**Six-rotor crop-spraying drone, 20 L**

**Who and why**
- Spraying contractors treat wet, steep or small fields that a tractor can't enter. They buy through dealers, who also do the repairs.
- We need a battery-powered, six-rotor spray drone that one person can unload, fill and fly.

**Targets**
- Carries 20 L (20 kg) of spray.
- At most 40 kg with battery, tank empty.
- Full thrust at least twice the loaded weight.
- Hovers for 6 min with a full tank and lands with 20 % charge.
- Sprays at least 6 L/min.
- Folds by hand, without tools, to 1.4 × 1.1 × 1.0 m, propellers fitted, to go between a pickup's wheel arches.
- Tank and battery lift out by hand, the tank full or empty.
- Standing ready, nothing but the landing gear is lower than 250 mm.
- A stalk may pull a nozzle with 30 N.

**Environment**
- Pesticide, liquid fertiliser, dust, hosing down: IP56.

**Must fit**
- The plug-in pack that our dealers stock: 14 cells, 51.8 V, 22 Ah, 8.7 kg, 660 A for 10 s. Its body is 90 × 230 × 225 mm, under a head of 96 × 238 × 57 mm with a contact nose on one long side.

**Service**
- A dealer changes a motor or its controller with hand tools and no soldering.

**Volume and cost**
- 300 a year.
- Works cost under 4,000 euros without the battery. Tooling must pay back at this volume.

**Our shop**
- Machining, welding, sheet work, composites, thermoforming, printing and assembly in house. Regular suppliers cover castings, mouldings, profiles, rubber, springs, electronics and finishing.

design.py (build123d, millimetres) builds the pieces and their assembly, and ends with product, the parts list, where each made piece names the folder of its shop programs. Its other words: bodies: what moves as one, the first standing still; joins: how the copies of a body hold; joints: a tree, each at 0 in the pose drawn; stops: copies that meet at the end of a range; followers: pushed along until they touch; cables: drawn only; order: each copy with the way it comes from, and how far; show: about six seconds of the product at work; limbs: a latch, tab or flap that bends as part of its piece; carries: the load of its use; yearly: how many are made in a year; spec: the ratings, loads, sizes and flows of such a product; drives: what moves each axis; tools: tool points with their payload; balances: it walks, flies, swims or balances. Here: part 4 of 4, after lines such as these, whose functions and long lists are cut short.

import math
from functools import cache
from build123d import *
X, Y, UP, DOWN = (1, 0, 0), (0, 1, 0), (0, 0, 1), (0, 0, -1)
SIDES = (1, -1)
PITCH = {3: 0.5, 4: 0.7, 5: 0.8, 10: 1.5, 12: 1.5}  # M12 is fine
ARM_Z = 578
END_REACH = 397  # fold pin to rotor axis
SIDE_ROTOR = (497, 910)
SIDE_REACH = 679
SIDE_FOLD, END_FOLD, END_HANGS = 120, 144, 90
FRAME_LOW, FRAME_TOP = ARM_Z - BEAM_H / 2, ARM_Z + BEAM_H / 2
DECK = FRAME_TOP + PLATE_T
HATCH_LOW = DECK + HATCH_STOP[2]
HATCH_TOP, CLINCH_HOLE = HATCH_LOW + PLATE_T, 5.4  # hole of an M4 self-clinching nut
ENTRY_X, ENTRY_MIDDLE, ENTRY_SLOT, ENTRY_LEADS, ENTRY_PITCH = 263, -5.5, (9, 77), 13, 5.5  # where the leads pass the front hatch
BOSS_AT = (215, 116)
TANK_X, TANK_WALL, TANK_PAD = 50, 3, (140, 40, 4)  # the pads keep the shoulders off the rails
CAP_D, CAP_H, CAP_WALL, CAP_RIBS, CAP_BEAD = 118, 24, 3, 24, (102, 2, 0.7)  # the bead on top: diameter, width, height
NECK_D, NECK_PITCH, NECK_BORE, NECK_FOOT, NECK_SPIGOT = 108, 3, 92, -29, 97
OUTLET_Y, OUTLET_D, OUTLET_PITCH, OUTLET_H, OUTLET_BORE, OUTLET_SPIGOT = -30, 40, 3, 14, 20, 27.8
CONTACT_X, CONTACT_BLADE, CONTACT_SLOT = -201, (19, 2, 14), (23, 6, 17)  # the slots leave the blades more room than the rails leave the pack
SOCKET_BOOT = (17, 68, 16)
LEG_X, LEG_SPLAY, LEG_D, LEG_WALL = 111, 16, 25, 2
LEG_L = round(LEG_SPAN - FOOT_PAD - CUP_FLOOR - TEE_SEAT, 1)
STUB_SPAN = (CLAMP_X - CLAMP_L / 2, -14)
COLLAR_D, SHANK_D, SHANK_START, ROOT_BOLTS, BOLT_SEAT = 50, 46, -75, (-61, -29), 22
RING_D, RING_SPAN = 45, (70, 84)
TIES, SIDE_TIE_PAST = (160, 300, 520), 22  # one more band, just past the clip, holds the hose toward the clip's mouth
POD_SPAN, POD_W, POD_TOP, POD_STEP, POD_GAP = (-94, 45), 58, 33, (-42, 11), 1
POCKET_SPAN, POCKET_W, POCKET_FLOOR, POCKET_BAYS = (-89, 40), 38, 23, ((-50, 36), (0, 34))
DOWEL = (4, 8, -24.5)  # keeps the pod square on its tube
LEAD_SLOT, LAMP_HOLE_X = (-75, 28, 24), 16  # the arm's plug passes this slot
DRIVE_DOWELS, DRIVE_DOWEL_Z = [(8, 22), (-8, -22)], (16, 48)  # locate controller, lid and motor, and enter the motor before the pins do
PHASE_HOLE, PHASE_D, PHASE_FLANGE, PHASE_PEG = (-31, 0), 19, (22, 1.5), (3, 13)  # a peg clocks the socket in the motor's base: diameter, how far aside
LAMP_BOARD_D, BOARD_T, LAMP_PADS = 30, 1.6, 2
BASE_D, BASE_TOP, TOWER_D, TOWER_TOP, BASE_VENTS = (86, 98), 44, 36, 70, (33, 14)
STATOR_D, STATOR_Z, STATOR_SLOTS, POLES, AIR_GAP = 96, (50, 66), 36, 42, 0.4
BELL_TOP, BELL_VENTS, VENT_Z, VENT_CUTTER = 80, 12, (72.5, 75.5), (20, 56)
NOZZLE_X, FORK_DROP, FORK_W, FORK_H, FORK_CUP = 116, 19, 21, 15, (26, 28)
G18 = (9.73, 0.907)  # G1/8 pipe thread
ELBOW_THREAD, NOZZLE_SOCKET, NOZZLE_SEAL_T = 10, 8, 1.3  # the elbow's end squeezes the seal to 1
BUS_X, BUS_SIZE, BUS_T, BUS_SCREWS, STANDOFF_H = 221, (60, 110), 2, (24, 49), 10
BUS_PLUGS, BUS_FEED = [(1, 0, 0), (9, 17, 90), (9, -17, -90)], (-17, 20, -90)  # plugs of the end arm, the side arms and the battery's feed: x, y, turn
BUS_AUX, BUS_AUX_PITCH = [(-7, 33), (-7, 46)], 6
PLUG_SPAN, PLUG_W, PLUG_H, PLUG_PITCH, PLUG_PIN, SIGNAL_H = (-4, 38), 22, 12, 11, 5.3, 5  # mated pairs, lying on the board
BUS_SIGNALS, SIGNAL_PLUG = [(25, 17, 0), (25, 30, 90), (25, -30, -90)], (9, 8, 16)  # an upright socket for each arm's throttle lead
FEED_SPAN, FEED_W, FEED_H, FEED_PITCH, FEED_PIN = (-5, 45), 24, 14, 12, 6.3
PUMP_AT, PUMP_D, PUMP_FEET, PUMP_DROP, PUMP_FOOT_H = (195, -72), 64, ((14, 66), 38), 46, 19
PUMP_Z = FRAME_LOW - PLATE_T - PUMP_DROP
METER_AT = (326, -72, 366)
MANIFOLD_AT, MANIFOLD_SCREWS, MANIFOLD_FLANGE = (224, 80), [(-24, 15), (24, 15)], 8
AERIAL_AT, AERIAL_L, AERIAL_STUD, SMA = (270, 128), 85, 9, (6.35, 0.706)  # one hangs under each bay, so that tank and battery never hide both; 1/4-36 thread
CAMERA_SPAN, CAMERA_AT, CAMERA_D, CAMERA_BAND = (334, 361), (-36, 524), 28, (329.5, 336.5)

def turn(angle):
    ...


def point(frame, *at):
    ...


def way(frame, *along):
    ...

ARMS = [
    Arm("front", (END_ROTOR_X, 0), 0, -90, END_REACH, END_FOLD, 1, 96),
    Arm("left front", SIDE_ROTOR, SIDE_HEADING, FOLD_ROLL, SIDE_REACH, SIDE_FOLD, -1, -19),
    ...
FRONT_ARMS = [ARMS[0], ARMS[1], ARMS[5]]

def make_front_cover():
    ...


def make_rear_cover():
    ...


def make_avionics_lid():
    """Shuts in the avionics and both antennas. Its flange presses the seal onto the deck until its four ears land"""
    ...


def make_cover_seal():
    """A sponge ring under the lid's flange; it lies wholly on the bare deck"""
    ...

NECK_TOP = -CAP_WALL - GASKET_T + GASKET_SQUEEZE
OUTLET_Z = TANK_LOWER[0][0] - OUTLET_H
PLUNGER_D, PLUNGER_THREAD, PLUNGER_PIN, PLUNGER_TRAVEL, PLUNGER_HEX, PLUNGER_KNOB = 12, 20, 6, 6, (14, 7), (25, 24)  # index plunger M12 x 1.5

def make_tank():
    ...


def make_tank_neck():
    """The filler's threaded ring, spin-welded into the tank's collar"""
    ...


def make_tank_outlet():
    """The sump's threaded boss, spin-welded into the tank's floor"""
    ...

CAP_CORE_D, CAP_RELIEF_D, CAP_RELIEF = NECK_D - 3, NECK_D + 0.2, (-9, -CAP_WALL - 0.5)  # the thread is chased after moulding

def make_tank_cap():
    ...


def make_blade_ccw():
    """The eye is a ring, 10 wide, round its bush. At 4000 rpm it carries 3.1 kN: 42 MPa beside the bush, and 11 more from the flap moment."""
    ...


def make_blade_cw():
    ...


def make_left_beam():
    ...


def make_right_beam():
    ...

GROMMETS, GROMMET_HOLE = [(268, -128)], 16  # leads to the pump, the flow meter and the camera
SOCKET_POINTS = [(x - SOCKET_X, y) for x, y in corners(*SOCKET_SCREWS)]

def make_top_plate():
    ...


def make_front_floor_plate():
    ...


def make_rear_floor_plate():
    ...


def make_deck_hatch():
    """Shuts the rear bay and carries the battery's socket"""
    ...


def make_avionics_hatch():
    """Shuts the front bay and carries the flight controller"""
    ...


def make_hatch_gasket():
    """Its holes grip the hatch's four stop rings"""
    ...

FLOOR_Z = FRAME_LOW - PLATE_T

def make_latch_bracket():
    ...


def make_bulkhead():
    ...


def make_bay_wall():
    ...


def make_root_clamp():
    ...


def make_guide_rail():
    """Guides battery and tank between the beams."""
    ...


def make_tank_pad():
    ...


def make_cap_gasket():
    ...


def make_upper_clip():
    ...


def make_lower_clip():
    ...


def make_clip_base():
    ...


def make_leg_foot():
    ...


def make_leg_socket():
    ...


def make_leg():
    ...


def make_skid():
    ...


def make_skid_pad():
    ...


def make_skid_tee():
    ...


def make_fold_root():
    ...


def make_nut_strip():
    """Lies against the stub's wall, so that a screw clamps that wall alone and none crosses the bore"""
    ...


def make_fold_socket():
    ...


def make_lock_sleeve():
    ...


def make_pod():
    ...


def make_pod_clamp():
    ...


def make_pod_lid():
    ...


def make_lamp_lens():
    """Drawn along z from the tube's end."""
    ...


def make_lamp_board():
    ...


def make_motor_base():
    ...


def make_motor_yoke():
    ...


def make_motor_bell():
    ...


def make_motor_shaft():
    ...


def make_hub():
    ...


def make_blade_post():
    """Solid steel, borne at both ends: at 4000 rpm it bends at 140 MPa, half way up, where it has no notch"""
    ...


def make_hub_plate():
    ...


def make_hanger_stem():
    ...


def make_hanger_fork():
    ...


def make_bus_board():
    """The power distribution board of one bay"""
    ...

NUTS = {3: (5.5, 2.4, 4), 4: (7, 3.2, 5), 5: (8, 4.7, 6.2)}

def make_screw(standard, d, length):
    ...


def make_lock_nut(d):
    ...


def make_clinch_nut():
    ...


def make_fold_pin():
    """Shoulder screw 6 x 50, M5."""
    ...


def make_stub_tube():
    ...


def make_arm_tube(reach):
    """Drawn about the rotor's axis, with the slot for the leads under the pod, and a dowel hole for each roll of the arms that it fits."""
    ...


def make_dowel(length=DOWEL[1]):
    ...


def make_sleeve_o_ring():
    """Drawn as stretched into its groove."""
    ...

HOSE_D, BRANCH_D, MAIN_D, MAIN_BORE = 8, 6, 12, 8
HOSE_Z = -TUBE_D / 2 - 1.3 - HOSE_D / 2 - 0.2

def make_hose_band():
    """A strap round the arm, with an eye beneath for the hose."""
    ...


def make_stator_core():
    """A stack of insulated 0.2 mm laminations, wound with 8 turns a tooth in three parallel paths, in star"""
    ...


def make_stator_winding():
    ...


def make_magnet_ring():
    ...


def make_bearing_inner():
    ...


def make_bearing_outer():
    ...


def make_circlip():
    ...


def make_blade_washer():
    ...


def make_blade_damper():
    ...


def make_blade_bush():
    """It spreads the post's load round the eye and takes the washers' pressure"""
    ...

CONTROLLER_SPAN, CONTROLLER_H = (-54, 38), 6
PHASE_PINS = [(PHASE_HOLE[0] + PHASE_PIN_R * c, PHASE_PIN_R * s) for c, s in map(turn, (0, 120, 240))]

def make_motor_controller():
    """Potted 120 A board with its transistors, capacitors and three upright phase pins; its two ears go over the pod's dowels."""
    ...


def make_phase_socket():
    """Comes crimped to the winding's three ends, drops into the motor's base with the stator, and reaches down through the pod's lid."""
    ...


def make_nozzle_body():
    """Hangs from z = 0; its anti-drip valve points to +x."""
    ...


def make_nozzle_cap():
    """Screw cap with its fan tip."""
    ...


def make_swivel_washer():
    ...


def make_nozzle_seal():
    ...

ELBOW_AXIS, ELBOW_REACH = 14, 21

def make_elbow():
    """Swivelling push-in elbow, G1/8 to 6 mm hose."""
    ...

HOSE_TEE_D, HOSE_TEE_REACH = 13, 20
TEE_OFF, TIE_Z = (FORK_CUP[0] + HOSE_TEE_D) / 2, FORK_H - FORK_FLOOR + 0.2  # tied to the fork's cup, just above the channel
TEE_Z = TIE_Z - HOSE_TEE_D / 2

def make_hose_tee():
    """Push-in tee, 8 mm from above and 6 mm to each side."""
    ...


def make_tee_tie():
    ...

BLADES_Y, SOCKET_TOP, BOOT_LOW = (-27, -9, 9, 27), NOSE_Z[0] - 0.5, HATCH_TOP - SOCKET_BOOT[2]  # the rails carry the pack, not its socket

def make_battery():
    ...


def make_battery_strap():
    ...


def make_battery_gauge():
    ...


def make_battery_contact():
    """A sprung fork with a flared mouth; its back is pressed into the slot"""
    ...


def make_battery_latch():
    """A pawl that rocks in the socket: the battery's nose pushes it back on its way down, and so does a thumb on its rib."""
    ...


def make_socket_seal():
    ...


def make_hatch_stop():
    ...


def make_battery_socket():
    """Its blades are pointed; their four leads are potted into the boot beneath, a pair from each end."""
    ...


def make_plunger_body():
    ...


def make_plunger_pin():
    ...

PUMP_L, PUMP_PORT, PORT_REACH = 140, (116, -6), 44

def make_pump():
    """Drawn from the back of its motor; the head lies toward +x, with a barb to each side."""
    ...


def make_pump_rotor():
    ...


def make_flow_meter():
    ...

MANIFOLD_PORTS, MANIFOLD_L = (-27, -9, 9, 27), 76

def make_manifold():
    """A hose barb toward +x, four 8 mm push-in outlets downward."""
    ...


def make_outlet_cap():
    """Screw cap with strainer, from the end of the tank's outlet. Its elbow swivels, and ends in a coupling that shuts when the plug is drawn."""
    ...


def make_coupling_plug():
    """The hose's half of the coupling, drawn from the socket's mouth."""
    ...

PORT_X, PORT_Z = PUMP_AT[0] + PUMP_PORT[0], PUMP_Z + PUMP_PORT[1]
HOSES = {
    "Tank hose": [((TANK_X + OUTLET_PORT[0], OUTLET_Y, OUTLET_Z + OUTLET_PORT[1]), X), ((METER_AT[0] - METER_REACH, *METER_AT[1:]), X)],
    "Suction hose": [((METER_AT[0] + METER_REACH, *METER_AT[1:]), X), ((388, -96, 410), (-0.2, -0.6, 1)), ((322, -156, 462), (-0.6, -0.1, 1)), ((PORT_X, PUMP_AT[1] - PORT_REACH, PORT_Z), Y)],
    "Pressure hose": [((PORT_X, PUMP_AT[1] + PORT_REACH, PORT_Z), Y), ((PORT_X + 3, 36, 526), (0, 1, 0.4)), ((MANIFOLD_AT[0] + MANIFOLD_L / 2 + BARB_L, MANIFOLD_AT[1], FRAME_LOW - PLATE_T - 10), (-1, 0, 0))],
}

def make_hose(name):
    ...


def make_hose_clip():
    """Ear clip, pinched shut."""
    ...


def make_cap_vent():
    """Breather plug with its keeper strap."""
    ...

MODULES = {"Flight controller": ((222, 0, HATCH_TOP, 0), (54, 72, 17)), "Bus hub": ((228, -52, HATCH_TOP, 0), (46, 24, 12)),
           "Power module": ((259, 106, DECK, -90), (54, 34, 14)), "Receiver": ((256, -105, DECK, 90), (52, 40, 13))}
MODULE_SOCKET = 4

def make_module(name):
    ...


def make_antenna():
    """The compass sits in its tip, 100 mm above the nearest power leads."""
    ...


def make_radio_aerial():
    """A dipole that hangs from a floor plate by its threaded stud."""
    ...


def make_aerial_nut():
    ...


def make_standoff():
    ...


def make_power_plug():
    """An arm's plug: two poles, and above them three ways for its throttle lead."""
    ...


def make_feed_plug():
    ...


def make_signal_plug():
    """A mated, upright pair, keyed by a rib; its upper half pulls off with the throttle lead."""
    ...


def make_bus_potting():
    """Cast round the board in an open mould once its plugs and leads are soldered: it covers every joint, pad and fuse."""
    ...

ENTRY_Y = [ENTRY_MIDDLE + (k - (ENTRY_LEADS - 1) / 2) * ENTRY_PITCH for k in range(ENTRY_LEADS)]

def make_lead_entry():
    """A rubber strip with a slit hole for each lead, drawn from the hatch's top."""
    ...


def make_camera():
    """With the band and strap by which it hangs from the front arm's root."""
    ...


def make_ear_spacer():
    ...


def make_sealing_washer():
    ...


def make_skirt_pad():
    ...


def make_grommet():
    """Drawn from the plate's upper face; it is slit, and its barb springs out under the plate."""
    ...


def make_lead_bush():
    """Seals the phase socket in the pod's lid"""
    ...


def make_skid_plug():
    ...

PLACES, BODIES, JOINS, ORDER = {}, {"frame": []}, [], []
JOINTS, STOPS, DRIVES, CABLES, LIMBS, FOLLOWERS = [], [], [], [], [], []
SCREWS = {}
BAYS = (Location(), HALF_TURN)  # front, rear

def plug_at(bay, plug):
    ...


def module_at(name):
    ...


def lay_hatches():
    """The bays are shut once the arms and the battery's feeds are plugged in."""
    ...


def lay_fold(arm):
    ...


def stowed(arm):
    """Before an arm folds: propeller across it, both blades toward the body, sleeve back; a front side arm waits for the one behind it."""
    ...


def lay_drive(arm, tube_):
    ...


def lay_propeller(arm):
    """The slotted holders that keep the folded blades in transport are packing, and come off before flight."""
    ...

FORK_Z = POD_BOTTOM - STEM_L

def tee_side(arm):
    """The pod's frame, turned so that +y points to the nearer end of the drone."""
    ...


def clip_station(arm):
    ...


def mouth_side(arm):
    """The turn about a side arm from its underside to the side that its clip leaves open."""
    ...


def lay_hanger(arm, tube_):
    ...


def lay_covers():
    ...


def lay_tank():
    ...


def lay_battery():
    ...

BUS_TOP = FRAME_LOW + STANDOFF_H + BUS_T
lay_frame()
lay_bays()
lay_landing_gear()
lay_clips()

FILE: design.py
for ARM in ARMS:
    TUBE = lay_fold(ARM)
    lay_drive(ARM, TUBE)
    if ARM.sprays:
        lay_hanger(ARM, TUBE)
lay_hatches()
lay_covers()
lay_tank()
lay_battery()
for ARM in ARMS:
    lay_propeller(ARM)


# Leads and hoses
# Braided sleeving guards the leads at the folds and the beams' ends; it is not drawn

def cable(d, finish, *points):
    """Points are (body, place, direction), or (place, direction) on the frame."""
    through = [p if len(p) == 3 else ("frame", *p) for p in points]
    CABLES.append({"d": d, "finish": finish, "through": [[body, list(at), list(Vector(along).normalized())] for body, at, along in through]})


def on(frame, at, along, body="frame"):
    return body, point(frame, *at), way(frame, *along)


RED, BLACK, HOSE = "red rubber", "black rubber", "#eef0f2 plastic"


COIL_START, COIL_PITCH, COIL_R, COIL_TURNS = 110, 56, 12.5, 2  # 80 mm of slack in each tube, which the fold draws out


def coil(arm, phase):
    """Quarter turns along the tube's wall; the last point leads straight on."""
    places = [(COIL_START + COIL_PITCH * k / 4, *turn(phase + 90 * k)) for k in range(4 * COIL_TURNS + 1)]
    places.append((places[-1][0] + 22, *turn(phase + 35)))
    swirl = [2 * math.pi * COIL_R * share for share in (0.5, *[1] * (len(places) - 3), 0.7, 0)]
    return [on(arm.fold, (x, COIL_R * c, COIL_R * s), (COIL_PITCH, -round_ * s, round_ * c), arm.name + " arm") for (x, c, s), round_ in zip(places, swirl)]


def into_arm(arm, beside, lift, pod_y):
    """From the stub tube, between the root's nut strips and through the fold, up into the pod."""
    body = arm.name + " arm"
    mouth = [on(arm.fold, (STUB_SPAN[0], beside, lift), X)] * arm.sprays  # an end arm's plug stands right before its tube
    return [*mouth, on(arm.fold, (ROOT_BOLTS[0] - 6, beside, lift), X), on(arm.fold, (STUB_SPAN[1], beside, lift), X),
            on(arm.fold, (RING_SPAN[1], beside, lift), X, body), *coil(arm, math.degrees(math.atan2(lift, beside))),
            on(arm.pod, (-120, pod_y, -4), X, body), on(arm.pod, (LEAD_SLOT[0] - 3, pod_y, 20), (1, 0, 0.8), body),
            on(arm.pod, (CONTROLLER_SPAN[0], pod_y, POCKET_FLOOR + 5), X, body)]


BEAM_GAP = (188.7, 150.3)  # between a beam's end and the side arm's clamp


def through_beam(side, z, inside=165):
    """From the front bay round the beam's end, along its inside and out into the rear bay."""
    (x, y), run = BEAM_GAP, [((end * 135, side * inside, z), (-1, 0, 0)) for end in SIDES]
    return [((x, side * y, z), (-1, side * 0.75, 0)), *run, ((-x, side * y, z), (-1, -side * 0.75, 0))]


FEED_D, FEED_LAY = 7, 110  # 8 AWG; length of one twist


def twisted_feed(bay, route):
    """From a board's plug to the socket's boot, plus and minus wound round each other so that their fields cancel."""
    _, start, along = on(plug_at(bay, BUS_FEED), (FEED_SPAN[1], 0, FEED_H / 2), X)
    side = math.copysign(1, along[1])
    places, ways = zip((start, along), *route, ((CONTACT_X, side * SOCKET_BOOT[1] / 2, BOOT_LOW + 5), (0, -side, 0)))
    path = Edge.make_spline([Vector(p) for p in places], [Vector(w).normalized() for w in ways])
    count = 8 * max(1, round(path.length / FEED_LAY - 1))  # eighths of a twist; the ends stay straight

    def lead(share, pole):
        ahead, rest = path % share, FEED_LAY / 4 / path.length
        c, s = turn(45 * count * min(1, max(0, (share - rest) / (1 - 2 * rest))))
        across = Vector(UP).cross(ahead).normalized()
        apart = FEED_D / 2 + 0.1 + (FEED_PITCH - FEED_D) / 2 * max(0, 1 - share / rest) ** 2
        return path @ share + (across * c + ahead.cross(across) * s) * (pole * apart)

    steps = round(path.length / 20)
    for pole, colour in zip(SIDES, (RED, BLACK)):
        shares = [k / steps for k in range(steps + 1)]
        cable(FEED_D, colour, *[(tuple(round(v, 2) for v in lead(t, pole)), lead(t + 0.001, pole) - lead(t - 0.001, pole) if 0 < t < 1 else path % t) for t in shares])


def arm_plug(arm, plugs=BUS_PLUGS):
    bay = BAYS[arm not in FRONT_ARMS]
    y = (bay.inverse() * arm.level).position.Y
    return plug_at(bay, plugs[0 if not arm.sprays else 1 if y > 0 else 2])


def lay_power():
    # Both feeds are long enough for the rear hatch to be lifted and laid aside
    twisted_feed(BAYS[0], [((204, -108, 581), (-0.05, -1, 0.1)), *through_beam(-1, 585, 168), ((-230, -132, 592), (-1, 0.15, 0)), ((-265, -99, 593), Y), ((-232, -67, 595), (1, 0.1, 0))])
    twisted_feed(BAYS[1], [((-197, 96, 581), (0, 1, 0.2)), ((-231, 130, 592), (-1, 0, 0.1)), ((-264, 98, 594), (0, -1, 0)), ((-232, 66, 595), (1, -0.1, 0))])
    for arm in ARMS:
        plug, body = arm_plug(arm), arm.name + " arm"
        for pole, colour in zip(SIDES, (RED, BLACK)):
            side_by_side = [on(plug, (PLUG_SPAN[1] + 30, pole * 2.3, PLUG_H / 2 + 3), (1, 0, 0.1))] * arm.sprays
            cable(4.5, colour, on(plug, (PLUG_SPAN[1], pole * PLUG_PITCH / 2, PLUG_H / 2), X), *side_by_side, *into_arm(arm, 9, pole * 3.3, pole * 5.2))
        for x, y in PHASE_PINS:  # the winding's ends
            top, coil_end = Vector(x, y, BASE_TOP + PHASE_FLANGE[1]), Vector(-38, 2 * y, STATOR_Z[0] - 1.5)
            cable(3, BLACK, *[on(arm.pod, tuple(p), tuple(coil_end - top), body) for p in (top, coil_end)])
        for pole, colour in zip(SIDES, (RED, BLACK)):  # lamp
            cable(1.6, colour, on(arm.pod, (LAMP_HOLE_X, pole * 1.5, POCKET_FLOOR), DOWN, body), on(arm.pod, (POD_SPAN[1] - 2 - BOARD_T, pole * LAMP_PADS, 0), X, body))


def socket_of(name, end, y, z, inward=False):
    """Where a lead leaves or enters a module's row of sockets."""
    return on(module_at(name), (end * (MODULES[name][1][0] / 2 - MODULE_SOCKET), y, z), (-end if inward else end, 0, 0))


def through_hatch(k):
    """Down through a hole of the lead entry."""
    return [((ENTRY_X, ENTRY_Y[k], z), DOWN) for z in (HATCH_TOP + 1.5, HATCH_LOW - 2)]


def from_controller(k):
    return [socket_of("Flight controller", 1, ENTRY_Y[k], 12), *through_hatch(k)]


def from_receiver(k):
    """Its two aerials' leads and the camera's, each in an arch of its own to the nearest holes."""
    y = (-12, -7.5, -3)[k]
    x, rise = point(module_at("Receiver"), 0, y, 0)[0], HATCH_TOP + 9 + 3.5 * k
    return [socket_of("Receiver", 1, y, 8), ((x, ENTRY_Y[k] - rise + HATCH_TOP, rise), Y), *through_hatch(k)]


def through_floor(k):
    """One of five leads in the floor's grommet."""
    (x, y), (c, s) = GROMMETS[0], turn(72 * k)
    return [((x + 3 * c, y + 3 * s, z), DOWN) for z in (FRAME_LOW + 2, FLOOR_Z - 4)]


def lay_signals():
    front, left_front, left_rear, rear, right_rear, right_front = ARMS
    low = FRAME_LOW + 6
    to_plug = {right_front: (5, [((255, -21, 595), (-1, -1, -0.5))]), front: (6, [((253, 5, 595), (-1, 1.2, -0.4))]), left_front: (7, [((255, 15, 594), (-0.6, 1, 0))])}
    for k, (arm, y) in enumerate(((right_rear, -16), (rear, -3), (left_rear, 42))):  # through the left beam, and over the rear arm's leads
        z = low + 4 * k
        to_plug[arm] = (8 + k, [((258, 48 - 3 * k, 585 + 4 * k), (-0.2, 1, -0.3)), ((226, 112, z), (-1, 0.9, 0)), *through_beam(1, z + 7), ((-226, 116, z), (-1, -0.9, 0)),
                                ((-256 + 4 * k, 68, 580 + 2 * k), (0, -1, 0.6)), ((-253 + 3.5 * k, y, 596), (0.2, -1, 0))])
    for arm, (k, path) in to_plug.items():  # the board's tracks lead each throttle from its upright socket to the arm's plug
        cable(3, BLACK, *from_controller(k), *path, on(arm_plug(arm, BUS_SIGNALS), (0, 0, SIGNAL_PLUG[2]), DOWN))
        cable(3, BLACK, on(arm_plug(arm), (PLUG_SPAN[1], 0, PLUG_H + SIGNAL_H / 2), X), *into_arm(arm, -9, 0, 0))

    (ax, ay), stud = AERIAL_AT, FLOOR_Z + AERIAL_STUD
    cable(2, BLACK, *from_receiver(1), ((269, -16, 597), Y), ((269, 100, 590), (0, 1, -0.3)), ((ax, ay, stud), DOWN))
    cable(2, BLACK, *from_receiver(0), ((268, -20, 592), Y), ((266, 56, 588), (-0.1, 1, -0.2)), ((232, 120, low), (-1, 0.7, 0)), *through_beam(1, low + 19), ((-228, 124, low + 2), (-1, -0.3, 0)),
          ((12 - ax, ay, stud + 14), (-1, 0, 0)), ((-ax, ay, stud), DOWN))

    pump_side, (gx, gy) = PUMP_AT[1] - PUMP_D / 2, GROMMETS[0]
    ends = [[((290, -112, 536), (1, 1, 0.1)), ((306, -72, 543), (0.15, 1, 0)), ((315, -43, 533), (0.6, 0.7, -0.7)), ((CAMERA_SPAN[0], *CAMERA_AT), X)],
            [((METER_AT[0] - 8, METER_AT[1] - 22, 440), (0.2, 0.3, -1)), ((METER_AT[0], METER_AT[1], METER_AT[2] + 18), DOWN)],
            [((gx - 8, gy, 520), (-0.5, 0.3, -1)), ((PUMP_AT[0] + 55, pump_side + 1.5, PUMP_Z - 9), Y)]]
    for k, (start, end) in enumerate(zip((from_receiver(2), from_controller(3), from_controller(4)), ends)):  # camera, flow meter, pump
        cable(2.5, BLACK, *start, ((ENTRY_X + 3, -60, 593 - 4 * k), (0.1, -1, -0.2)), *through_floor((1, 0, 4)[k]), *end)
    for k, (pole, colour) in enumerate(zip(SIDES, (RED, BLACK))):
        to_module, to_pump = ((BUS_X + x, y + pole * BUS_AUX_PITCH / 2, BUS_TOP) for x, y in BUS_AUX)
        hole_y = ENTRY_Y[-1 - k]
        cable(2.5, colour, (to_module, UP), ((232, to_module[1] - 2, 599), X), ((250, hole_y + 2, 598), X), ((ENTRY_X, hole_y, HATCH_LOW - 2), UP), ((ENTRY_X, hole_y, HATCH_TOP + 1.5), UP),
              ((ENTRY_X + 4 - 2 * pole, 48, 621 - 2 * pole), Y), socket_of("Power module", 1, 8 - 2 * pole, 7, True))
        cable(2.5, colour, (to_pump, UP), ((206, 24, 590 + 1.5 * pole), (-0.2, -1, 0)), ((212, -52, 594 + 1.5 * pole), (0.4, -1, 0)), ((250, -108, 588 + 1.5 * pole), (0.7, -1, -0.5)), *through_floor(2 + k),
              ((gx - 22, gy + pole * 2, 524), (-1, 0, -0.3)), ((PUMP_AT[0] + 20 + pole * 2, pump_side, PUMP_Z), Y))

    for name, side, y in (("Power module", 1, -4), ("Receiver", -1, 2)):
        cable(3, BLACK, socket_of("Flight controller", 1, side * 26, 6), ((254, side * 46, HATCH_TOP + 6), (0, side, 0)), socket_of(name, 1, y, 8, True))
    cable(3, BLACK, socket_of("Flight controller", -1, -28, 5), ((187, -40, HATCH_TOP + 5), (0, -1, 0)), socket_of("Bus hub", -1, 0, 5, True))
    for side in SIDES:
        cable(3, BLACK, socket_of("Flight controller", -1, side * 20, 11), ((184, side * 38, HATCH_TOP + 11), (0, side, 0)), ((202, side * 74, HATCH_TOP + 8), (1, side * 1.3, -0.2)),
              ((BOSS_AT[0], side * (BOSS_AT[1] - 16), DECK + 6), (0, side, 0)))


def along_arm(arm):
    """The hose lies under the tube, but winds round to the open side where the tube lies in its clip."""
    angle, station = mouth_side(arm), clip_station(arm)
    legs = [(TIES[0], 0, 0), (TIES[1], 0, 0), ((TIES[1] + station) / 2, 0.5, station - TIES[1]), (station, 1, 0), (station + SIDE_TIE_PAST, 1, 0),
            ((station + SIDE_TIE_PAST + TIES[2]) / 2, 0.5, station + SIDE_TIE_PAST - TIES[2]), (TIES[2], 0, 0)]  # x, share of the turn, length that it takes
    return [on(arm.level * Rot(share * angle, 0, 0), (x, 0, HOSE_Z - bool(length)), (1, -1.8 * HOSE_Z * math.radians(angle) / length if length else 0, 0), arm.name + " arm") for x, share, length in legs]

def lay_hoses():
    under = FRAME_LOW - 21
    ways = {"left front": (3, [((256, 124, 496), Y)]),
            "right front": (2, [((226, 44, 478), (-0.4, -1, -0.2)), ((186, -24, 472), (-0.4, -1, 0.1)), ((180, -90, 500), (0, -1, 0.5)), ((196, -140, 524), (0.5, -1, 0))]),
            "left rear": (1, [((196, 116, 494), (-0.7, 1, 0.1)), ((120, 146, under), (-1, 0, 0)), ((-170, 146, under), (-1, 0, 0))]),
            "right rear": (0, [((180, 46, 480), (-0.5, -1, -0.2)), ((165, -20, 472), (0, -1, 0.1)), ((164, -96, 516), (-0.1, -1, 0.5)), ((120, -146, under), (-1, 0, 0)), ((-170, -146, under), (-1, 0, 0))])}
    for arm in ARMS:
        if arm.sprays:
            body, (port, path), pod, tee = arm.name + " arm", ways[arm.name], tee_side(arm), FORK_Z + TEE_Z
            fork, side = arm.name + " fork", Vector(way(pod, *Y)).dot(Vector(way(arm.pod, *Y)))
            cable(HOSE_D, "clear", ((MANIFOLD_AT[0] + MANIFOLD_PORTS[port], MANIFOLD_AT[1], FLOOR_Z - 28), DOWN), *path, on(arm.level, (-60, 0, -48), X), on(arm.level, (115, 0, -40), (1, 0, 0.15), body),
                  *along_arm(arm), on(arm.pod, (-56, side * 14, -46), (1, side * 0.4, -0.6), body), on(pod, (0, TEE_OFF, tee + HOSE_TEE_REACH), DOWN, fork))
            for end in SIDES:
                cable(BRANCH_D, HOSE, on(pod, (end * HOSE_TEE_REACH, TEE_OFF, tee), (end, 0, 0), fork), on(pod, (end * 62, 11, FORK_Z + 9), (end, -0.45, -0.2), fork),
                      on(pod, (end * (NOZZLE_X - ELBOW_REACH), 0, FORK_Z - FORK_DROP + ELBOW_AXIS), (end, 0, -0.25), fork))


lay_power()
lay_signals()
lay_hoses()

if __name__ == "__main__":
    assembly = Compound(children=[
        *[at * make_front_floor_plate() for at in PLACES["Front floor plate"]],  # Front floor plate
        *[at * make_clinch_nut() for at in PLACES["Clinch nut"]],  # Clinch nut
        *[at * make_grommet() for at in PLACES["Grommet"]],  # Grommet
        *[at * make_left_beam() for at in PLACES["Left beam"]],  # Left beam
        *[at * make_right_beam() for at in PLACES["Right beam"]],  # Right beam
        *[at * make_rear_floor_plate() for at in PLACES["Rear floor plate"]],  # Rear floor plate
        *[at * make_bulkhead() for at in PLACES["Bulkhead"]],  # Bulkhead
        *[at * make_bay_wall() for at in PLACES["Bay wall"]],  # Bay wall
        *[at * make_standoff() for at in PLACES["Standoff"]],  # Standoff
        *[at * make_root_clamp() for at in PLACES["Root clamp"]],  # Root clamp
        *[at * make_stub_tube() for at in PLACES["Stub tube"]],  # Stub tube
        *[at * make_nut_strip() for at in PLACES["Nut strip"]],  # Nut strip
        *[at * make_radio_aerial() for at in PLACES["Radio aerial"]],  # Radio aerial
        *[at * make_aerial_nut() for at in PLACES["Aerial nut"]],  # Aerial nut
        *[at * make_top_plate() for at in PLACES["Top plate"]],  # Top plate
        *[at * make_guide_rail() for at in PLACES["Guide rail"]],  # Guide rail
        *[at * make_tank_pad() for at in PLACES["Tank pad"]],  # Tank pad
        *[at * make_latch_bracket() for at in PLACES["Latch bracket"]],  # Latch bracket
        *[at * make_plunger_body() for at in PLACES["Plunger body"]],  # Plunger body
        *[at * make_plunger_pin() for at in PLACES["Plunger pin"]],  # Plunger pin
        *[at * make_bus_board() for at in PLACES["Bus board"]],  # Bus board
        *[at * make_power_plug() for at in PLACES["Power plug"]],  # Power plug
        *[at * make_feed_plug() for at in PLACES["Feed plug"]],  # Feed plug
        *[at * make_signal_plug() for at in PLACES["Signal plug"]],  # Signal plug
        *[at * make_bus_potting() for at in PLACES["Bus potting"]],  # Bus potting
        *[at * make_hatch_stop() for at in PLACES["Hatch stop"]],  # Hatch stop
        *[at * make_hatch_gasket() for at in PLACES["Hatch gasket"]],  # Hatch gasket
        *[at * make_avionics_hatch() for at in PLACES["Avionics hatch"]],  # Avionics hatch
        *[at * make_lead_entry() for at in PLACES["Lead entry"]],  # Lead entry
        *[at * make_deck_hatch() for at in PLACES["Deck hatch"]],  # Deck hatch
        *[at * make_battery_socket() for at in PLACES["Battery socket"]],  # Battery socket
        *[at * make_socket_seal() for at in PLACES["Socket seal"]],  # Socket seal
        *[at * make_battery_latch() for at in PLACES["Battery latch"]],  # Battery latch
        *[at * make_module("Flight controller") for at in PLACES["Flight controller"]],  # Flight controller
        *[at * make_module("Power module") for at in PLACES["Power module"]],  # Power module
        *[at * make_module("Receiver") for at in PLACES["Receiver"]],  # Receiver
        *[at * make_module("Bus hub") for at in PLACES["Bus hub"]],  # Bus hub
        *[at * make_antenna() for at in PLACES["Antenna"]],  # Antenna
        *[at * make_avionics_lid() for at in PLACES["Avionics lid"]],  # Avionics lid
        *[at * make_cover_seal() for at in PLACES["Cover seal"]],  # Cover seal
        *[at * make_pump() for at in PLACES["Pump"]],  # Pump
        *[at * make_pump_rotor() for at in PLACES["Pump rotor"]],  # Pump rotor
        *[at * make_manifold() for at in PLACES["Manifold"]],  # Manifold
        *[at * make_clip_base() for at in PLACES["Clip base"]],  # Clip base
        *[at * make_upper_clip() for at in PLACES["Upper clip"]],  # Upper clip
        *[at * make_lower_clip() for at in PLACES["Lower clip"]],  # Lower clip
        *[at * make_leg_foot() for at in PLACES["Leg foot"]],  # Leg foot
        *[at * make_leg_socket() for at in PLACES["Leg socket"]],  # Leg socket
        *[at * make_skid() for at in PLACES["Skid"]],  # Skid
        *[at * make_skid_pad() for at in PLACES["Skid pad"]],  # Skid pad
        *[at * make_skid_tee() for at in PLACES["Skid tee"]],  # Skid tee
        *[at * make_skid_plug() for at in PLACES["Skid plug"]],  # Skid plug
        *[at * make_leg() for at in PLACES["Leg"]],  # Leg
        *[at * make_fold_root() for at in PLACES["Fold root"]],  # Fold root
        *[at * make_camera() for at in PLACES["Camera"]],  # Camera
        *[at * make_arm_tube(END_REACH) for at in PLACES["End arm tube"]],  # End arm tube
        *[at * make_fold_socket() for at in PLACES["Fold socket"]],  # Fold socket
        *[at * make_sleeve_o_ring() for at in PLACES["Sleeve O-ring"]],  # Sleeve O-ring
        *[at * make_fold_pin() for at in PLACES["Fold pin"]],  # Fold pin
        *[at * make_lock_sleeve() for at in PLACES["Lock sleeve"]],  # Lock sleeve
        *[at * make_pod() for at in PLACES["Pod"]],  # Pod
        *[at * make_dowel(DRIVE_DOWEL_Z[1] - DRIVE_DOWEL_Z[0]) for at in PLACES["Drive dowel"]],  # Drive dowel
        *[at * make_motor_controller() for at in PLACES["Motor controller"]],  # Motor controller
        *[at * make_pod_lid() for at in PLACES["Pod lid"]],  # Pod lid
        *[at * make_motor_base() for at in PLACES["Motor base"]],  # Motor base
        *[at * make_bearing_outer() for at in PLACES["Bearing outer ring"]],  # Bearing outer ring
        *[at * make_bearing_inner() for at in PLACES["Bearing inner ring"]],  # Bearing inner ring
        *[at * make_stator_core() for at in PLACES["Stator core"]],  # Stator core
        *[at * make_stator_winding() for at in PLACES["Stator winding"]],  # Stator winding
        *[at * make_phase_socket() for at in PLACES["Phase socket"]],  # Phase socket
        *[at * make_motor_yoke() for at in PLACES["Motor yoke"]],  # Motor yoke
        *[at * make_magnet_ring() for at in PLACES["Magnet ring"]],  # Magnet ring
        *[at * make_motor_bell() for at in PLACES["Motor bell"]],  # Motor bell
        *[at * make_motor_shaft() for at in PLACES["Motor shaft"]],  # Motor shaft
        *[at * make_circlip() for at in PLACES["Circlip"]],  # Circlip
        *[at * make_lead_bush() for at in PLACES["Lead bush"]],  # Lead bush
        *[at * make_pod_clamp() for at in PLACES["Pod clamp"]],  # Pod clamp
        *[at * make_dowel() for at in PLACES["Dowel"]],  # Dowel
        *[at * make_lamp_lens() for at in PLACES["Lamp lens"]],  # Lamp lens
        *[at * make_lamp_board() for at in PLACES["Lamp board"]],  # Lamp board
        *[at * make_arm_tube(SIDE_REACH) for at in PLACES["Side arm tube"]],  # Side arm tube
        *[at * make_hanger_fork() for at in PLACES["Hanger fork"]],  # Hanger fork
        *[at * make_hose_tee() for at in PLACES["Hose tee"]],  # Hose tee
        *[at * make_tee_tie() for at in PLACES["Tee tie"]],  # Tee tie
        *[at * make_hanger_stem() for at in PLACES["Hanger stem"]],  # Hanger stem
        *[at * make_swivel_washer() for at in PLACES["Swivel washer"]],  # Swivel washer
        *[at * make_elbow() for at in PLACES["Nozzle elbow"]],  # Nozzle elbow
        *[at * make_nozzle_seal() for at in PLACES["Nozzle seal"]],  # Nozzle seal
        *[at * make_nozzle_body() for at in PLACES["Nozzle body"]],  # Nozzle body
        *[at * make_nozzle_cap() for at in PLACES["Nozzle cap"]],  # Nozzle cap
        *[at * make_hose_band() for at in PLACES["Hose band"]],  # Hose band
        *[at * make_skirt_pad() for at in PLACES["Skirt pad"]],  # Skirt pad
        *[at * make_ear_spacer() for at in PLACES["Ear spacer"]],  # Ear spacer
        *[at * make_front_cover() for at in PLACES["Front cover"]],  # Front cover
        *[at * make_sealing_washer() for at in PLACES["Sealing washer"]],  # Sealing washer
        *[at * make_rear_cover() for at in PLACES["Rear cover"]],  # Rear cover
        *[at * make_tank() for at in PLACES["Tank"]],  # Tank
        *[at * make_tank_neck() for at in PLACES["Tank neck"]],  # Tank neck
        *[at * make_tank_outlet() for at in PLACES["Tank outlet"]],  # Tank outlet
        *[at * make_outlet_cap() for at in PLACES["Outlet cap"]],  # Outlet cap
        *[at * make_coupling_plug() for at in PLACES["Coupling plug"]],  # Coupling plug
        *[at * make_flow_meter() for at in PLACES["Flow meter"]],  # Flow meter
        *[at * make_hose("Tank hose") for at in PLACES["Tank hose"]],  # Tank hose
        *[at * make_hose_clip() for at in PLACES["Hose clip"]],  # Hose clip
        *[at * make_hose("Suction hose") for at in PLACES["Suction hose"]],  # Suction hose
        *[at * make_hose("Pressure hose") for at in PLACES["Pressure hose"]],  # Pressure hose
        *[at * make_tank_cap() for at in PLACES["Tank cap"]],  # Tank cap
        *[at * make_cap_gasket() for at in PLACES["Cap gasket"]],  # Cap gasket
        *[at * make_cap_vent() for at in PLACES["Cap vent"]],  # Cap vent
        *[at * make_battery() for at in PLACES["Battery"]],  # Battery
        *[at * make_battery_strap() for at in PLACES["Battery strap"]],  # Battery strap
        *[at * make_battery_gauge() for at in PLACES["Battery gauge"]],  # Battery gauge
        *[at * make_battery_contact() for at in PLACES["Battery contact"]],  # Battery contact
        *[at * make_hub() for at in PLACES["Hub"]],  # Hub
        *[at * make_blade_washer() for at in PLACES["Blade washer"]],  # Blade washer
        *[at * make_blade_ccw() for at in PLACES["Blade CCW"]],  # Blade CCW
        *[at * make_blade_bush() for at in PLACES["Blade bush"]],  # Blade bush
        *[at * make_blade_damper() for at in PLACES["Blade damper"]],  # Blade damper
        *[at * make_blade_post() for at in PLACES["Blade post"]],  # Blade post
        *[at * make_hub_plate() for at in PLACES["Hub plate"]],  # Hub plate
        *[at * make_blade_cw() for at in PLACES["Blade CW"]],  # Blade CW
        *[at * make_lock_nut(4) for at in PLACES["Lock nut M4"]],  # Lock nut M4
        *[at * make_lock_nut(3) for at in PLACES["Lock nut M3"]],  # Lock nut M3
        *[at * make_lock_nut(5) for at in PLACES["Lock nut M5"]],  # Lock nut M5
        *[at * make_screw("ISO10642", 4, 12) for at in PLACES["Sunk screw M4x12"]],  # Sunk screw M4x12
        *[at * make_screw("ISO4762", 3, 10) for at in PLACES["Cap screw M3x10"]],  # Cap screw M3x10
        *[at * make_screw("ISO4762", 3, 16) for at in PLACES["Cap screw M3x16"]],  # Cap screw M3x16
        *[at * make_screw("ISO4762", 4, 12) for at in PLACES["Cap screw M4x12"]],  # Cap screw M4x12
        *[at * make_screw("ISO4762", 4, 16) for at in PLACES["Cap screw M4x16"]],  # Cap screw M4x16
        *[at * make_screw("ISO4762", 4, 20) for at in PLACES["Cap screw M4x20"]],  # Cap screw M4x20
        *[at * make_screw("ISO4762", 4, 25) for at in PLACES["Cap screw M4x25"]],  # Cap screw M4x25
        *[at * make_screw("ISO4762", 4, 50) for at in PLACES["Cap screw M4x50"]],  # Cap screw M4x50
        *[at * make_screw("ISO4762", 5, 10) for at in PLACES["Cap screw M5x10"]],  # Cap screw M5x10
        *[at * make_screw("ISO4762", 5, 14) for at in PLACES["Cap screw M5x14"]],  # Cap screw M5x14
        *[at * make_screw("ISO4762", 5, 65) for at in PLACES["Cap screw M5x65"]],  # Cap screw M5x65
        *[at * make_screw("ISO4762", 10, 16) for at in PLACES["Cap screw M10x16"]],  # Cap screw M10x16
        *[at * make_screw("ISO7380", 3, 30) for at in PLACES["Button screw M3x30"]],  # Button screw M3x30
        *[at * make_screw("ISO7380", 3, 35) for at in PLACES["Button screw M3x35"]],  # Button screw M3x35
        *[at * make_screw("ISO7380", 3, 6) for at in PLACES["Button screw M3x6"]],  # Button screw M3x6
        *[at * make_screw("ISO7380", 4, 10) for at in PLACES["Button screw M4x10"]],  # Button screw M4x10
        *[at * make_screw("ISO7380", 4, 12) for at in PLACES["Button screw M4x12"]],  # Button screw M4x12
        *[at * make_screw("ISO7380", 4, 16) for at in PLACES["Button screw M4x16"]],  # Button screw M4x16
        *[at * make_screw("ISO7380", 4, 20) for at in PLACES["Button screw M4x20"]],  # Button screw M4x20
        *[at * make_screw("ISO7380", 4, 40) for at in PLACES["Button screw M4x40"]],  # Button screw M4x40
        *[at * make_screw("ISO7380", 4, 8) for at in PLACES["Button screw M4x8"]],  # Button screw M4x8
        *[at * make_screw("ISO7380", 5, 12) for at in PLACES["Button screw M5x12"]],  # Button screw M5x12
    ])


def made(material, finish, **more):
    return {"material": material, "finish": finish, **more}


def bought(name, material, finish, grams, **more):
    return {"bought": name, "material": material, "finish": finish, "grams": grams, **more}


def thread(male, d, pitch, start, end):
    return {"male": male, "d": d, "pitch": pitch, "from": list(start), "to": list(end)}


ALLOY, PROFILE, SHEET = "aluminium 6061-T6", "aluminium 6063-T6", "aluminium 5052-H32"
SILVER, ANODISED, NYLON, YELLOW, MILKY = "aluminium", "#1d1d20 anodised", "#1b1b1d plastic", "#f7b512 plastic", "#e9e6f2 plastic"
MADE = {
    "Left beam": made(PROFILE, SILVER), "Right beam": made(PROFILE, SILVER), "Bulkhead": made(PROFILE, ANODISED), "Bay wall": made(PROFILE, ANODISED), "Root clamp": made(ALLOY, ANODISED),
    **{name: made(ALLOY, ANODISED) for name in ("Front floor plate", "Rear floor plate", "Top plate", "Deck hatch", "Avionics hatch")},
    "Guide rail": made("acetal (POM)", NYLON), "Tank pad": made("rubber EPDM", "black rubber"), "Latch bracket": made(ALLOY, ANODISED),
    **{name: made("foam", "black rubber") for name in ("Hatch gasket", "Cover seal", "Cap gasket")},  # closed-cell EPDM sponge
    "Front cover": made("ASA", YELLOW), "Rear cover": made("ASA", YELLOW), "Avionics lid": made("ASA", NYLON),
    "Tank": made("HDPE", MILKY), "Tank outlet": made("HDPE", MILKY, threads=[thread(True, OUTLET_D, OUTLET_PITCH, (0, 0, 0), (0, 0, 3 - OUTLET_H))]),
    "Tank neck": made("HDPE", MILKY, threads=[thread(True, NECK_D, NECK_PITCH, (0, 0, NECK_TOP), (0, 0, -CAP_H))]),
    "Tank cap": made("PP", "#1487f0 plastic", threads=[thread(False, NECK_D, NECK_PITCH, (0, 0, -CAP_H), (0, 0, CAP_RELIEF[0]))]),
    "Upper clip": made("acetal (POM)", "white plastic"), "Lower clip": made("acetal (POM)", "white plastic"), "Clip base": made(SHEET, SILVER),
    "Leg foot": made(ALLOY, ANODISED), "Leg socket": made(ALLOY, SILVER), "Skid": made(ALLOY, ANODISED), "Skid tee": made("PA6-GF30", NYLON), "Skid pad": made("foam", "black rubber"),
    "Fold root": made(ALLOY, ANODISED), "Fold socket": made(ALLOY, ANODISED), "Lock sleeve": made(ALLOY, ANODISED), "Nut strip": made(ALLOY, ANODISED),
    "Pod": made(ALLOY, SILVER), "Pod clamp": made(ALLOY, SILVER), "Pod lid": made(ALLOY, SILVER), "Lamp lens": made("PC", "#8dfcc6 plastic"), "Lamp board": made("FR4", "green"), "Bus board": made("FR4", "green"),
    "Motor base": made(ALLOY, ANODISED), "Motor yoke": made("mild steel S235", "#121214 zinc"), "Motor bell": made(ALLOY, SILVER), "Motor shaft": made("stainless steel 420", "steel"),
    "Hub": made("aluminium 7075-T6", SILVER), "Hub plate": made(ALLOY, SILVER), "Blade post": made("stainless steel 420", "steel"), "Blade bush": made("phosphor bronze", "bronze"),
    "Blade CCW": made("PA6-GF30", "#38383c plastic"), "Blade CW": made("PA6-GF30", "#38383c plastic"),
    "Hanger stem": made("PA6-GF30", NYLON), "Hanger fork": made("PA6-GF30", NYLON),
}
BATTERY = "smart lithium battery 14S 51.8 V 22 Ah 25C, 30C for 10 s, with protection board, thermistor, switch and gauge"
SOCKET = "four-blade battery socket 60 V 300 A, 700 A for 10 s, IP67, with sprung latch, flange seal, brass inserts and potted 8 AWG leads"
PLUNGER = "index plunger M12x1.5, pin 6, travel 6, with rest position"
OUTLET = "tank outlet cap 40 x 3 with seal, strainer, swivel elbow and self-closing quick coupling for 12 x 8 hose"
PUMP = "diaphragm pump with brushless motor 52 V 60 W, 8 L/min, 5 bar, IP67, with controller"
STATOR, NOZZLE = "wound stator 9616 of brushless motor 110 KV 52 V 4500 W, 36 slots, varnished", "anti-drip spray nozzle G1/8 with screw cap and fan tip, 1 L/min at 3 bar"
BOUGHT = {
    **{name: {"bought": f"{standard} M{d}x{length}", "finish": "stainless steel"} for name, (standard, d, length) in SCREWS.items()},
    **{f"Lock nut M{d}": {"bought": f"ISO10511 M{d}", "finish": "stainless steel"} for d in NUTS},
    "Bearing outer ring": {"bought": "BEARING 6001"}, "Bearing inner ring": {"bought": "BEARING 6001"},  # 2RS; their rubber seals are not drawn
    "Blade washer": {"bought": "NYLON M10", "finish": NYLON},
    "Blade damper": bought("rubber washer 20 x 10.5 x 3, EPDM 60 Shore A", "rubber EPDM", "black rubber", 0.8), "Swivel washer": {"bought": "ISO7089 M5", "finish": "stainless steel"},
    "Clinch nut": {"bought": "CLINCH M4", "finish": "stainless steel"},
    "Circlip": bought("shaft circlip DIN 471 12 x 1, groove 11.5 x 1.1", "spring steel", "blackened steel", 0.496), "Dowel": {"bought": f"ISO2338 {DOWEL[0]}x{DOWEL[1]}"},
    "Drive dowel": {"bought": f"ISO2338 {DOWEL[0]}x{DRIVE_DOWEL_Z[1] - DRIVE_DOWEL_Z[0]}", "finish": "stainless steel"},
    "Hatch stop": bought("shim ring 4 x 8 x 1, stainless, DIN 988", "stainless steel", "stainless steel", 0.3),
    "Fold pin": bought("shoulder screw 6 x 50, M5, ISO 7379, stainless", "stainless steel", "stainless steel", 15, threads=[thread(True, 5, 0.8, (0, 0, -COLLAR_D), (0, 0, -COLLAR_D - 9.5))]),
    "Stub tube": bought("3K carbon fibre tube 40 h9 x 36 x 117, drilled to order", "carbon fibre", "#1a1a1c plastic", 43),
    "Side arm tube": bought("3K carbon fibre tube 40 h9 x 36 x 710, slotted to order", "carbon fibre", "#1a1a1c plastic", 261),
    "End arm tube": bought("3K carbon fibre tube 40 h9 x 36 x 428, slotted to order", "carbon fibre", "#1a1a1c plastic", 155),
    "Leg": bought(f"3K carbon fibre tube {LEG_D} x {LEG_D - 2 * LEG_WALL} x {LEG_L:.0f}, drilled to order", "carbon fibre", "#1a1a1c plastic", 118),
    "Sleeve O-ring": bought("O-ring 42 x 1.5, NBR 70", "rubber NBR", "black rubber", 0.3),
    "Plunger body": bought(PLUNGER, "stainless steel", "stainless steel", 16, threads=[thread(True, PLUNGER_D, PITCH[PLUNGER_D], (0, 0, -1), (0, 0, -PLUNGER_THREAD))]),
    "Plunger pin": bought(PLUNGER, "stainless steel", NYLON, 16),
    "Stator core": bought(STATOR, "electrical steel", "steel", 290), "Stator winding": bought(STATOR, "copper", "copper", 170),
    "Magnet ring": bought("rotor magnet ring of brushless motor 9616, 42 poles, N45SH", "neodymium", "nickel", 55),
    "Motor controller": bought("potted brushless speed controller 14S 120 A with 6 mm phase pins, two locating ears and 12 V lamp output", "epoxy", "#16301f plastic", 78),
    "Phase socket": bought("keyed three-pole socket for 6 mm bullet pins, 60 V 120 A, 180 A for 10 s, contacts float 0.3, crimped on by the stator's winder", "PBT-GF30 V0", NYLON, 10),
    "Nozzle body": bought(NOZZLE, "PA6", NYLON, 24, threads=[thread(False, *G18, (0, 0, 0), (0, 0, -NOZZLE_SOCKET)), thread(True, 18, 1.5, (0, 0, -54), (0, 0, -44))]),
    "Nozzle cap": bought(NOZZLE, "acetal", "#d01a1a plastic", 9, threads=[thread(False, 18, 1.5, (0, 0, -45), (0, 0, -54))]),
    "Nozzle elbow": bought("push-in swivel elbow, male G1/8 x 10, 6 mm, 10 bar", "PBT", NYLON, 9, threads=[thread(True, *G18, (0, 0, 0), (0, 0, -ELBOW_THREAD))]),
    "Nozzle seal": bought("flat seal 9 x 5 x 1.3, FKM", "rubber FKM", "black rubber", 0.1),
    "Hose tee": bought("push-in reducing tee 6-8-6 mm, 10 bar", "PBT", NYLON, 9),
    "Tee tie": bought("nylon cable tie 3.6 mm", "PA6", NYLON, 0.6, flexible=True), "Hose band": bought("nylon strap tie 7.6 mm with 8 mm hose eye", "PA6", NYLON, 2.5, flexible=True),
    "Battery": bought(BATTERY, "PC-ABS", "#9b9da3 plastic", 8700), "Battery strap": bought(BATTERY, "rubber", "black rubber", 25), "Battery gauge": bought(BATTERY, "PC", "#2b2d33 plastic", 4),
    "Battery contact": bought(BATTERY, "phosphor bronze", "nickel", 3, flexible=True),
    "Battery socket": bought(SOCKET, "PA6-GF30 V0", NYLON, 110, threads=[thread(False, 4, 0.7, (-x, y, HATCH_TOP), (-x, y, HATCH_TOP + 6)) for x, y in SOCKET_POINTS]),
    "Battery latch": bought(SOCKET, "PA6-GF30 V0", "#9b9da3 plastic", 10),
    "Socket seal": bought(SOCKET, "rubber EPDM", "black rubber", 0.6),
    "Power plug": bought("sealed right-angle plug and socket, 2 poles 60 V 120 A and 3 signal ways, IP67, board mount", "PA6", "#f2b01e plastic", 22),
    "Signal plug": bought("sealed upright plug and socket, 3 signal ways at 2 mm, 2 A, IP67, board mount", "PA6", NYLON, 1.5),
    "Bus potting": bought("two-part self-priming silicone potting compound, UL 94 V0", "silicone", "#4a4d52 plastic", 35),
    "Feed plug": bought("sealed right-angle plug and socket, 2 poles 60 V 150 A, 350 A for 10 s, IP67, board mount", "PA6", "#f2b01e plastic", 34),
    "Pump": bought(PUMP, "PA6-GF30", NYLON, 500),
    "Pump rotor": bought(PUMP, "steel", "steel", 185),
    "Flow meter": bought("in-line turbine flow meter 5 V, 0.3 to 10 L/min, 12 mm hose", "PA6", NYLON, 40),
    "Manifold": bought("manifold, barb for 12 x 8 hose to four 8 mm push-in outlets, 10 bar", "PBT", NYLON, 45),
    **{name: bought("braided silicone hose 12 x 8, 10 bar, cut to length", "silicone", HOSE, 18, flexible=True, tube=MAIN_D) for name in HOSES},
    "Hose clip": bought("stainless ear clip for 12 mm hose", "stainless steel", "stainless steel", 1, flexible=True),
    "Outlet cap": bought(OUTLET, "PP", NYLON, 34, threads=[thread(False, OUTLET_D, OUTLET_PITCH, (0, 0, 10), (0, 0, 0))]),
    "Coupling plug": bought(OUTLET, "PP", NYLON, 3),
    "Cap vent": bought("breather valve for an 8 mm hole, with keeper", "silicone", "white plastic", 4),
    "Flight controller": bought("flight controller 5 V 3 W with gyros, accelerometers and barometer", "aluminium", "#2a2c30 paint", 87),
    "Power module": bought("power module 11 to 60 V in, 5 V 3 A out, fused", "aluminium", "#2a2c30 paint", 41),
    "Radio aerial": bought("2.4 GHz dipole aerial, IP67, 1/4-36 bulkhead stud, with coaxial lead", "TPU", NYLON, 9, threads=[thread(True, *SMA, (0, 0, AERIAL_STUD), (0, 0, 0))]),
    "Aerial nut": bought("panel nut 1/4-36, stainless", "stainless steel", "stainless steel", 0.7, threads=[thread(False, *SMA, (0, 0, 0), (0, 0, 2.5))]),
    "Receiver": bought("2.4 GHz control receiver with telemetry and video transmitter, camera input and two aerial ports, 5 V 3 W", "aluminium", "#30343c paint", 40),
    "Bus hub": bought("CAN bus hub 5 V", "ABS", "#30343c plastic", 22),
    "Antenna": bought("GNSS receiver with helical antenna and compass, 5 V 0.5 W", "ABS", NYLON, 35),
    "Camera": bought("pilot's camera 5 V 1 W, IP67, with clamp band for 46 mm", "ABS", NYLON, 38),
    "Lead entry": bought("rubber lead entry strip for 13 leads of 2 to 3 mm, slot 77 x 9", "rubber EPDM", "black rubber", 4),
    "Standoff": bought("hexagon standoff M3 x 10, female-female, 5.5 across flats, brass", "brass", "brass", 1.76, threads=[thread(False, 3, 0.5, (0, 0, z), (0, 0, STANDOFF_H / 2)) for z in (0, STANDOFF_H)]),
    "Ear spacer": bought("round spacer M4 x 8, bore 4.3, outside 8, nylon", "PA6", NYLON, 0.326), "Skirt pad": bought("self-adhesive rubber ring 9 x 5 x 5.5", "rubber EPDM", "black rubber", 0.3),
    "Sealing washer": bought("EPDM sealing washer 4.2 x 8 x 1.5", "rubber EPDM", "black rubber", 0.07),
    "Lead bush": bought("silicone sealing ring 21.2 x 18.6 x 3", "silicone", "black rubber", 0.2),
    "Grommet": bought("slit nylon snap bushing for a 16 mm hole, bore 13, 2 mm panel", "PA6", NYLON, 0.6, flexible=True),
    "Skid plug": bought("ribbed end plug for tube 18 x 1.5", "LDPE", NYLON, 2),
}
SPIN = 1440
STOWED = {joint: value for arm in ARMS for joint, value in stowed(arm).items() if not joint.endswith("fold")}
SHOW = [
    {"light": True, "move": {**{arm.name + " rotor": SPIN + STOWED[arm.name + " rotor"] for arm in ARMS}, "pump": SPIN}, "seconds": 3, "steady": True},
    {"move": {joint: value for joint, value in STOWED.items() if not joint.endswith("rotor")}, "seconds": 1.2},
    {"move": {"left rear fold": SIDE_FOLD, "right rear fold": SIDE_FOLD, "front fold": END_HANGS, "rear fold": END_HANGS}, "seconds": 1.2},
    {"move": {"left front fold": SIDE_FOLD, "right front fold": SIDE_FOLD}, "seconds": 1.2},
]

product = {
    "name": "Six-rotor 20 L spray drone",
    "yearly": 300,
    "pieces": {**{name: {"folder": name.lower().replace(" ", "_"), **piece} for name, piece in MADE.items()}, **BOUGHT},
    "bodies": BODIES, "joins": JOINS, "joints": JOINTS, "stops": STOPS, "drives": DRIVES, "limbs": LIMBS, "followers": FOLLOWERS,
    "tools": [{"on": "Tank-1", "at": [TANK_X, 0, ARM_Z], "payload_kg": 20}],
    "balances": True,
    # 51.8 V rail: battery (22 Ah, 660 A for 10 s; its own switch and protection cut everything) > socket (700 A) > twisted 8 AWG pair > feed plug (350 A) on each bus board.
    # Each bus board > three power plugs (120 A) > 12 AWG pairs in the arms > speed controllers (120 A) > phase socket (120 A) > stator; 12 V 0.1 A from each controller to its lamp board.
    # Front bus board > two 5 A fuses > 20 AWG pairs > pump (1.2 A) and power module. 5 V 3 A rail: power module > flight controller > bus hub, both antennas, flow meter, receiver > camera.
    # The receiver takes the pilot's sticks in, and sends the camera's view and the flight controller's readings (pack, flow, position) back, by a coaxial lead to each radio aerial.
    # Flight controller > one throttle lead for each arm > signal plug > three tracks on the bus board > power plug > speed controller; one more to the pump.
    # There are no brakes, encoders or stop button: disarming stops the motors.
    "cables": CABLES,
    "order": ORDER,
    "carries": [{"on": ["Tank-1"], "newtons": 200}],
    "spec": {
        "grams": 32000,  # with the battery, tank empty
        "size": [None, 2090, None], "volts": 51.8,
        "ip": 56,  # the avionics lie under their sealed lid; the bays drain, and hold only sealed plugs and potted boards; controllers are potted, stators varnished
        "loads": [{"on": "Hub-2", "newtons": 216, "way": UP, "at": [*SIDE_ROTOR, ARM_Z + BELL_TOP]}],  # full thrust of one rotor
        # Tank to pump under the liquid's own head, pump to manifold at 5 bar. The hoses on to the nozzles are among the cables
        "flows": [{"of": "water", "bar": 0.05, "in": [TANK_X, OUTLET_Y, OUTLET_Z + 20], "out": [PORT_X, PUMP_AT[1] - PORT_REACH + 4, PORT_Z], "bore": 5},
                  {"of": "water", "bar": 5, "in": [PORT_X, PUMP_AT[1] + PORT_REACH - 4, PORT_Z], "out": [MANIFOLD_AT[0] + MANIFOLD_PORTS[0], MANIFOLD_AT[1], FLOOR_Z - 24], "bore": 5}],
    },
    "show": SHOW,
}
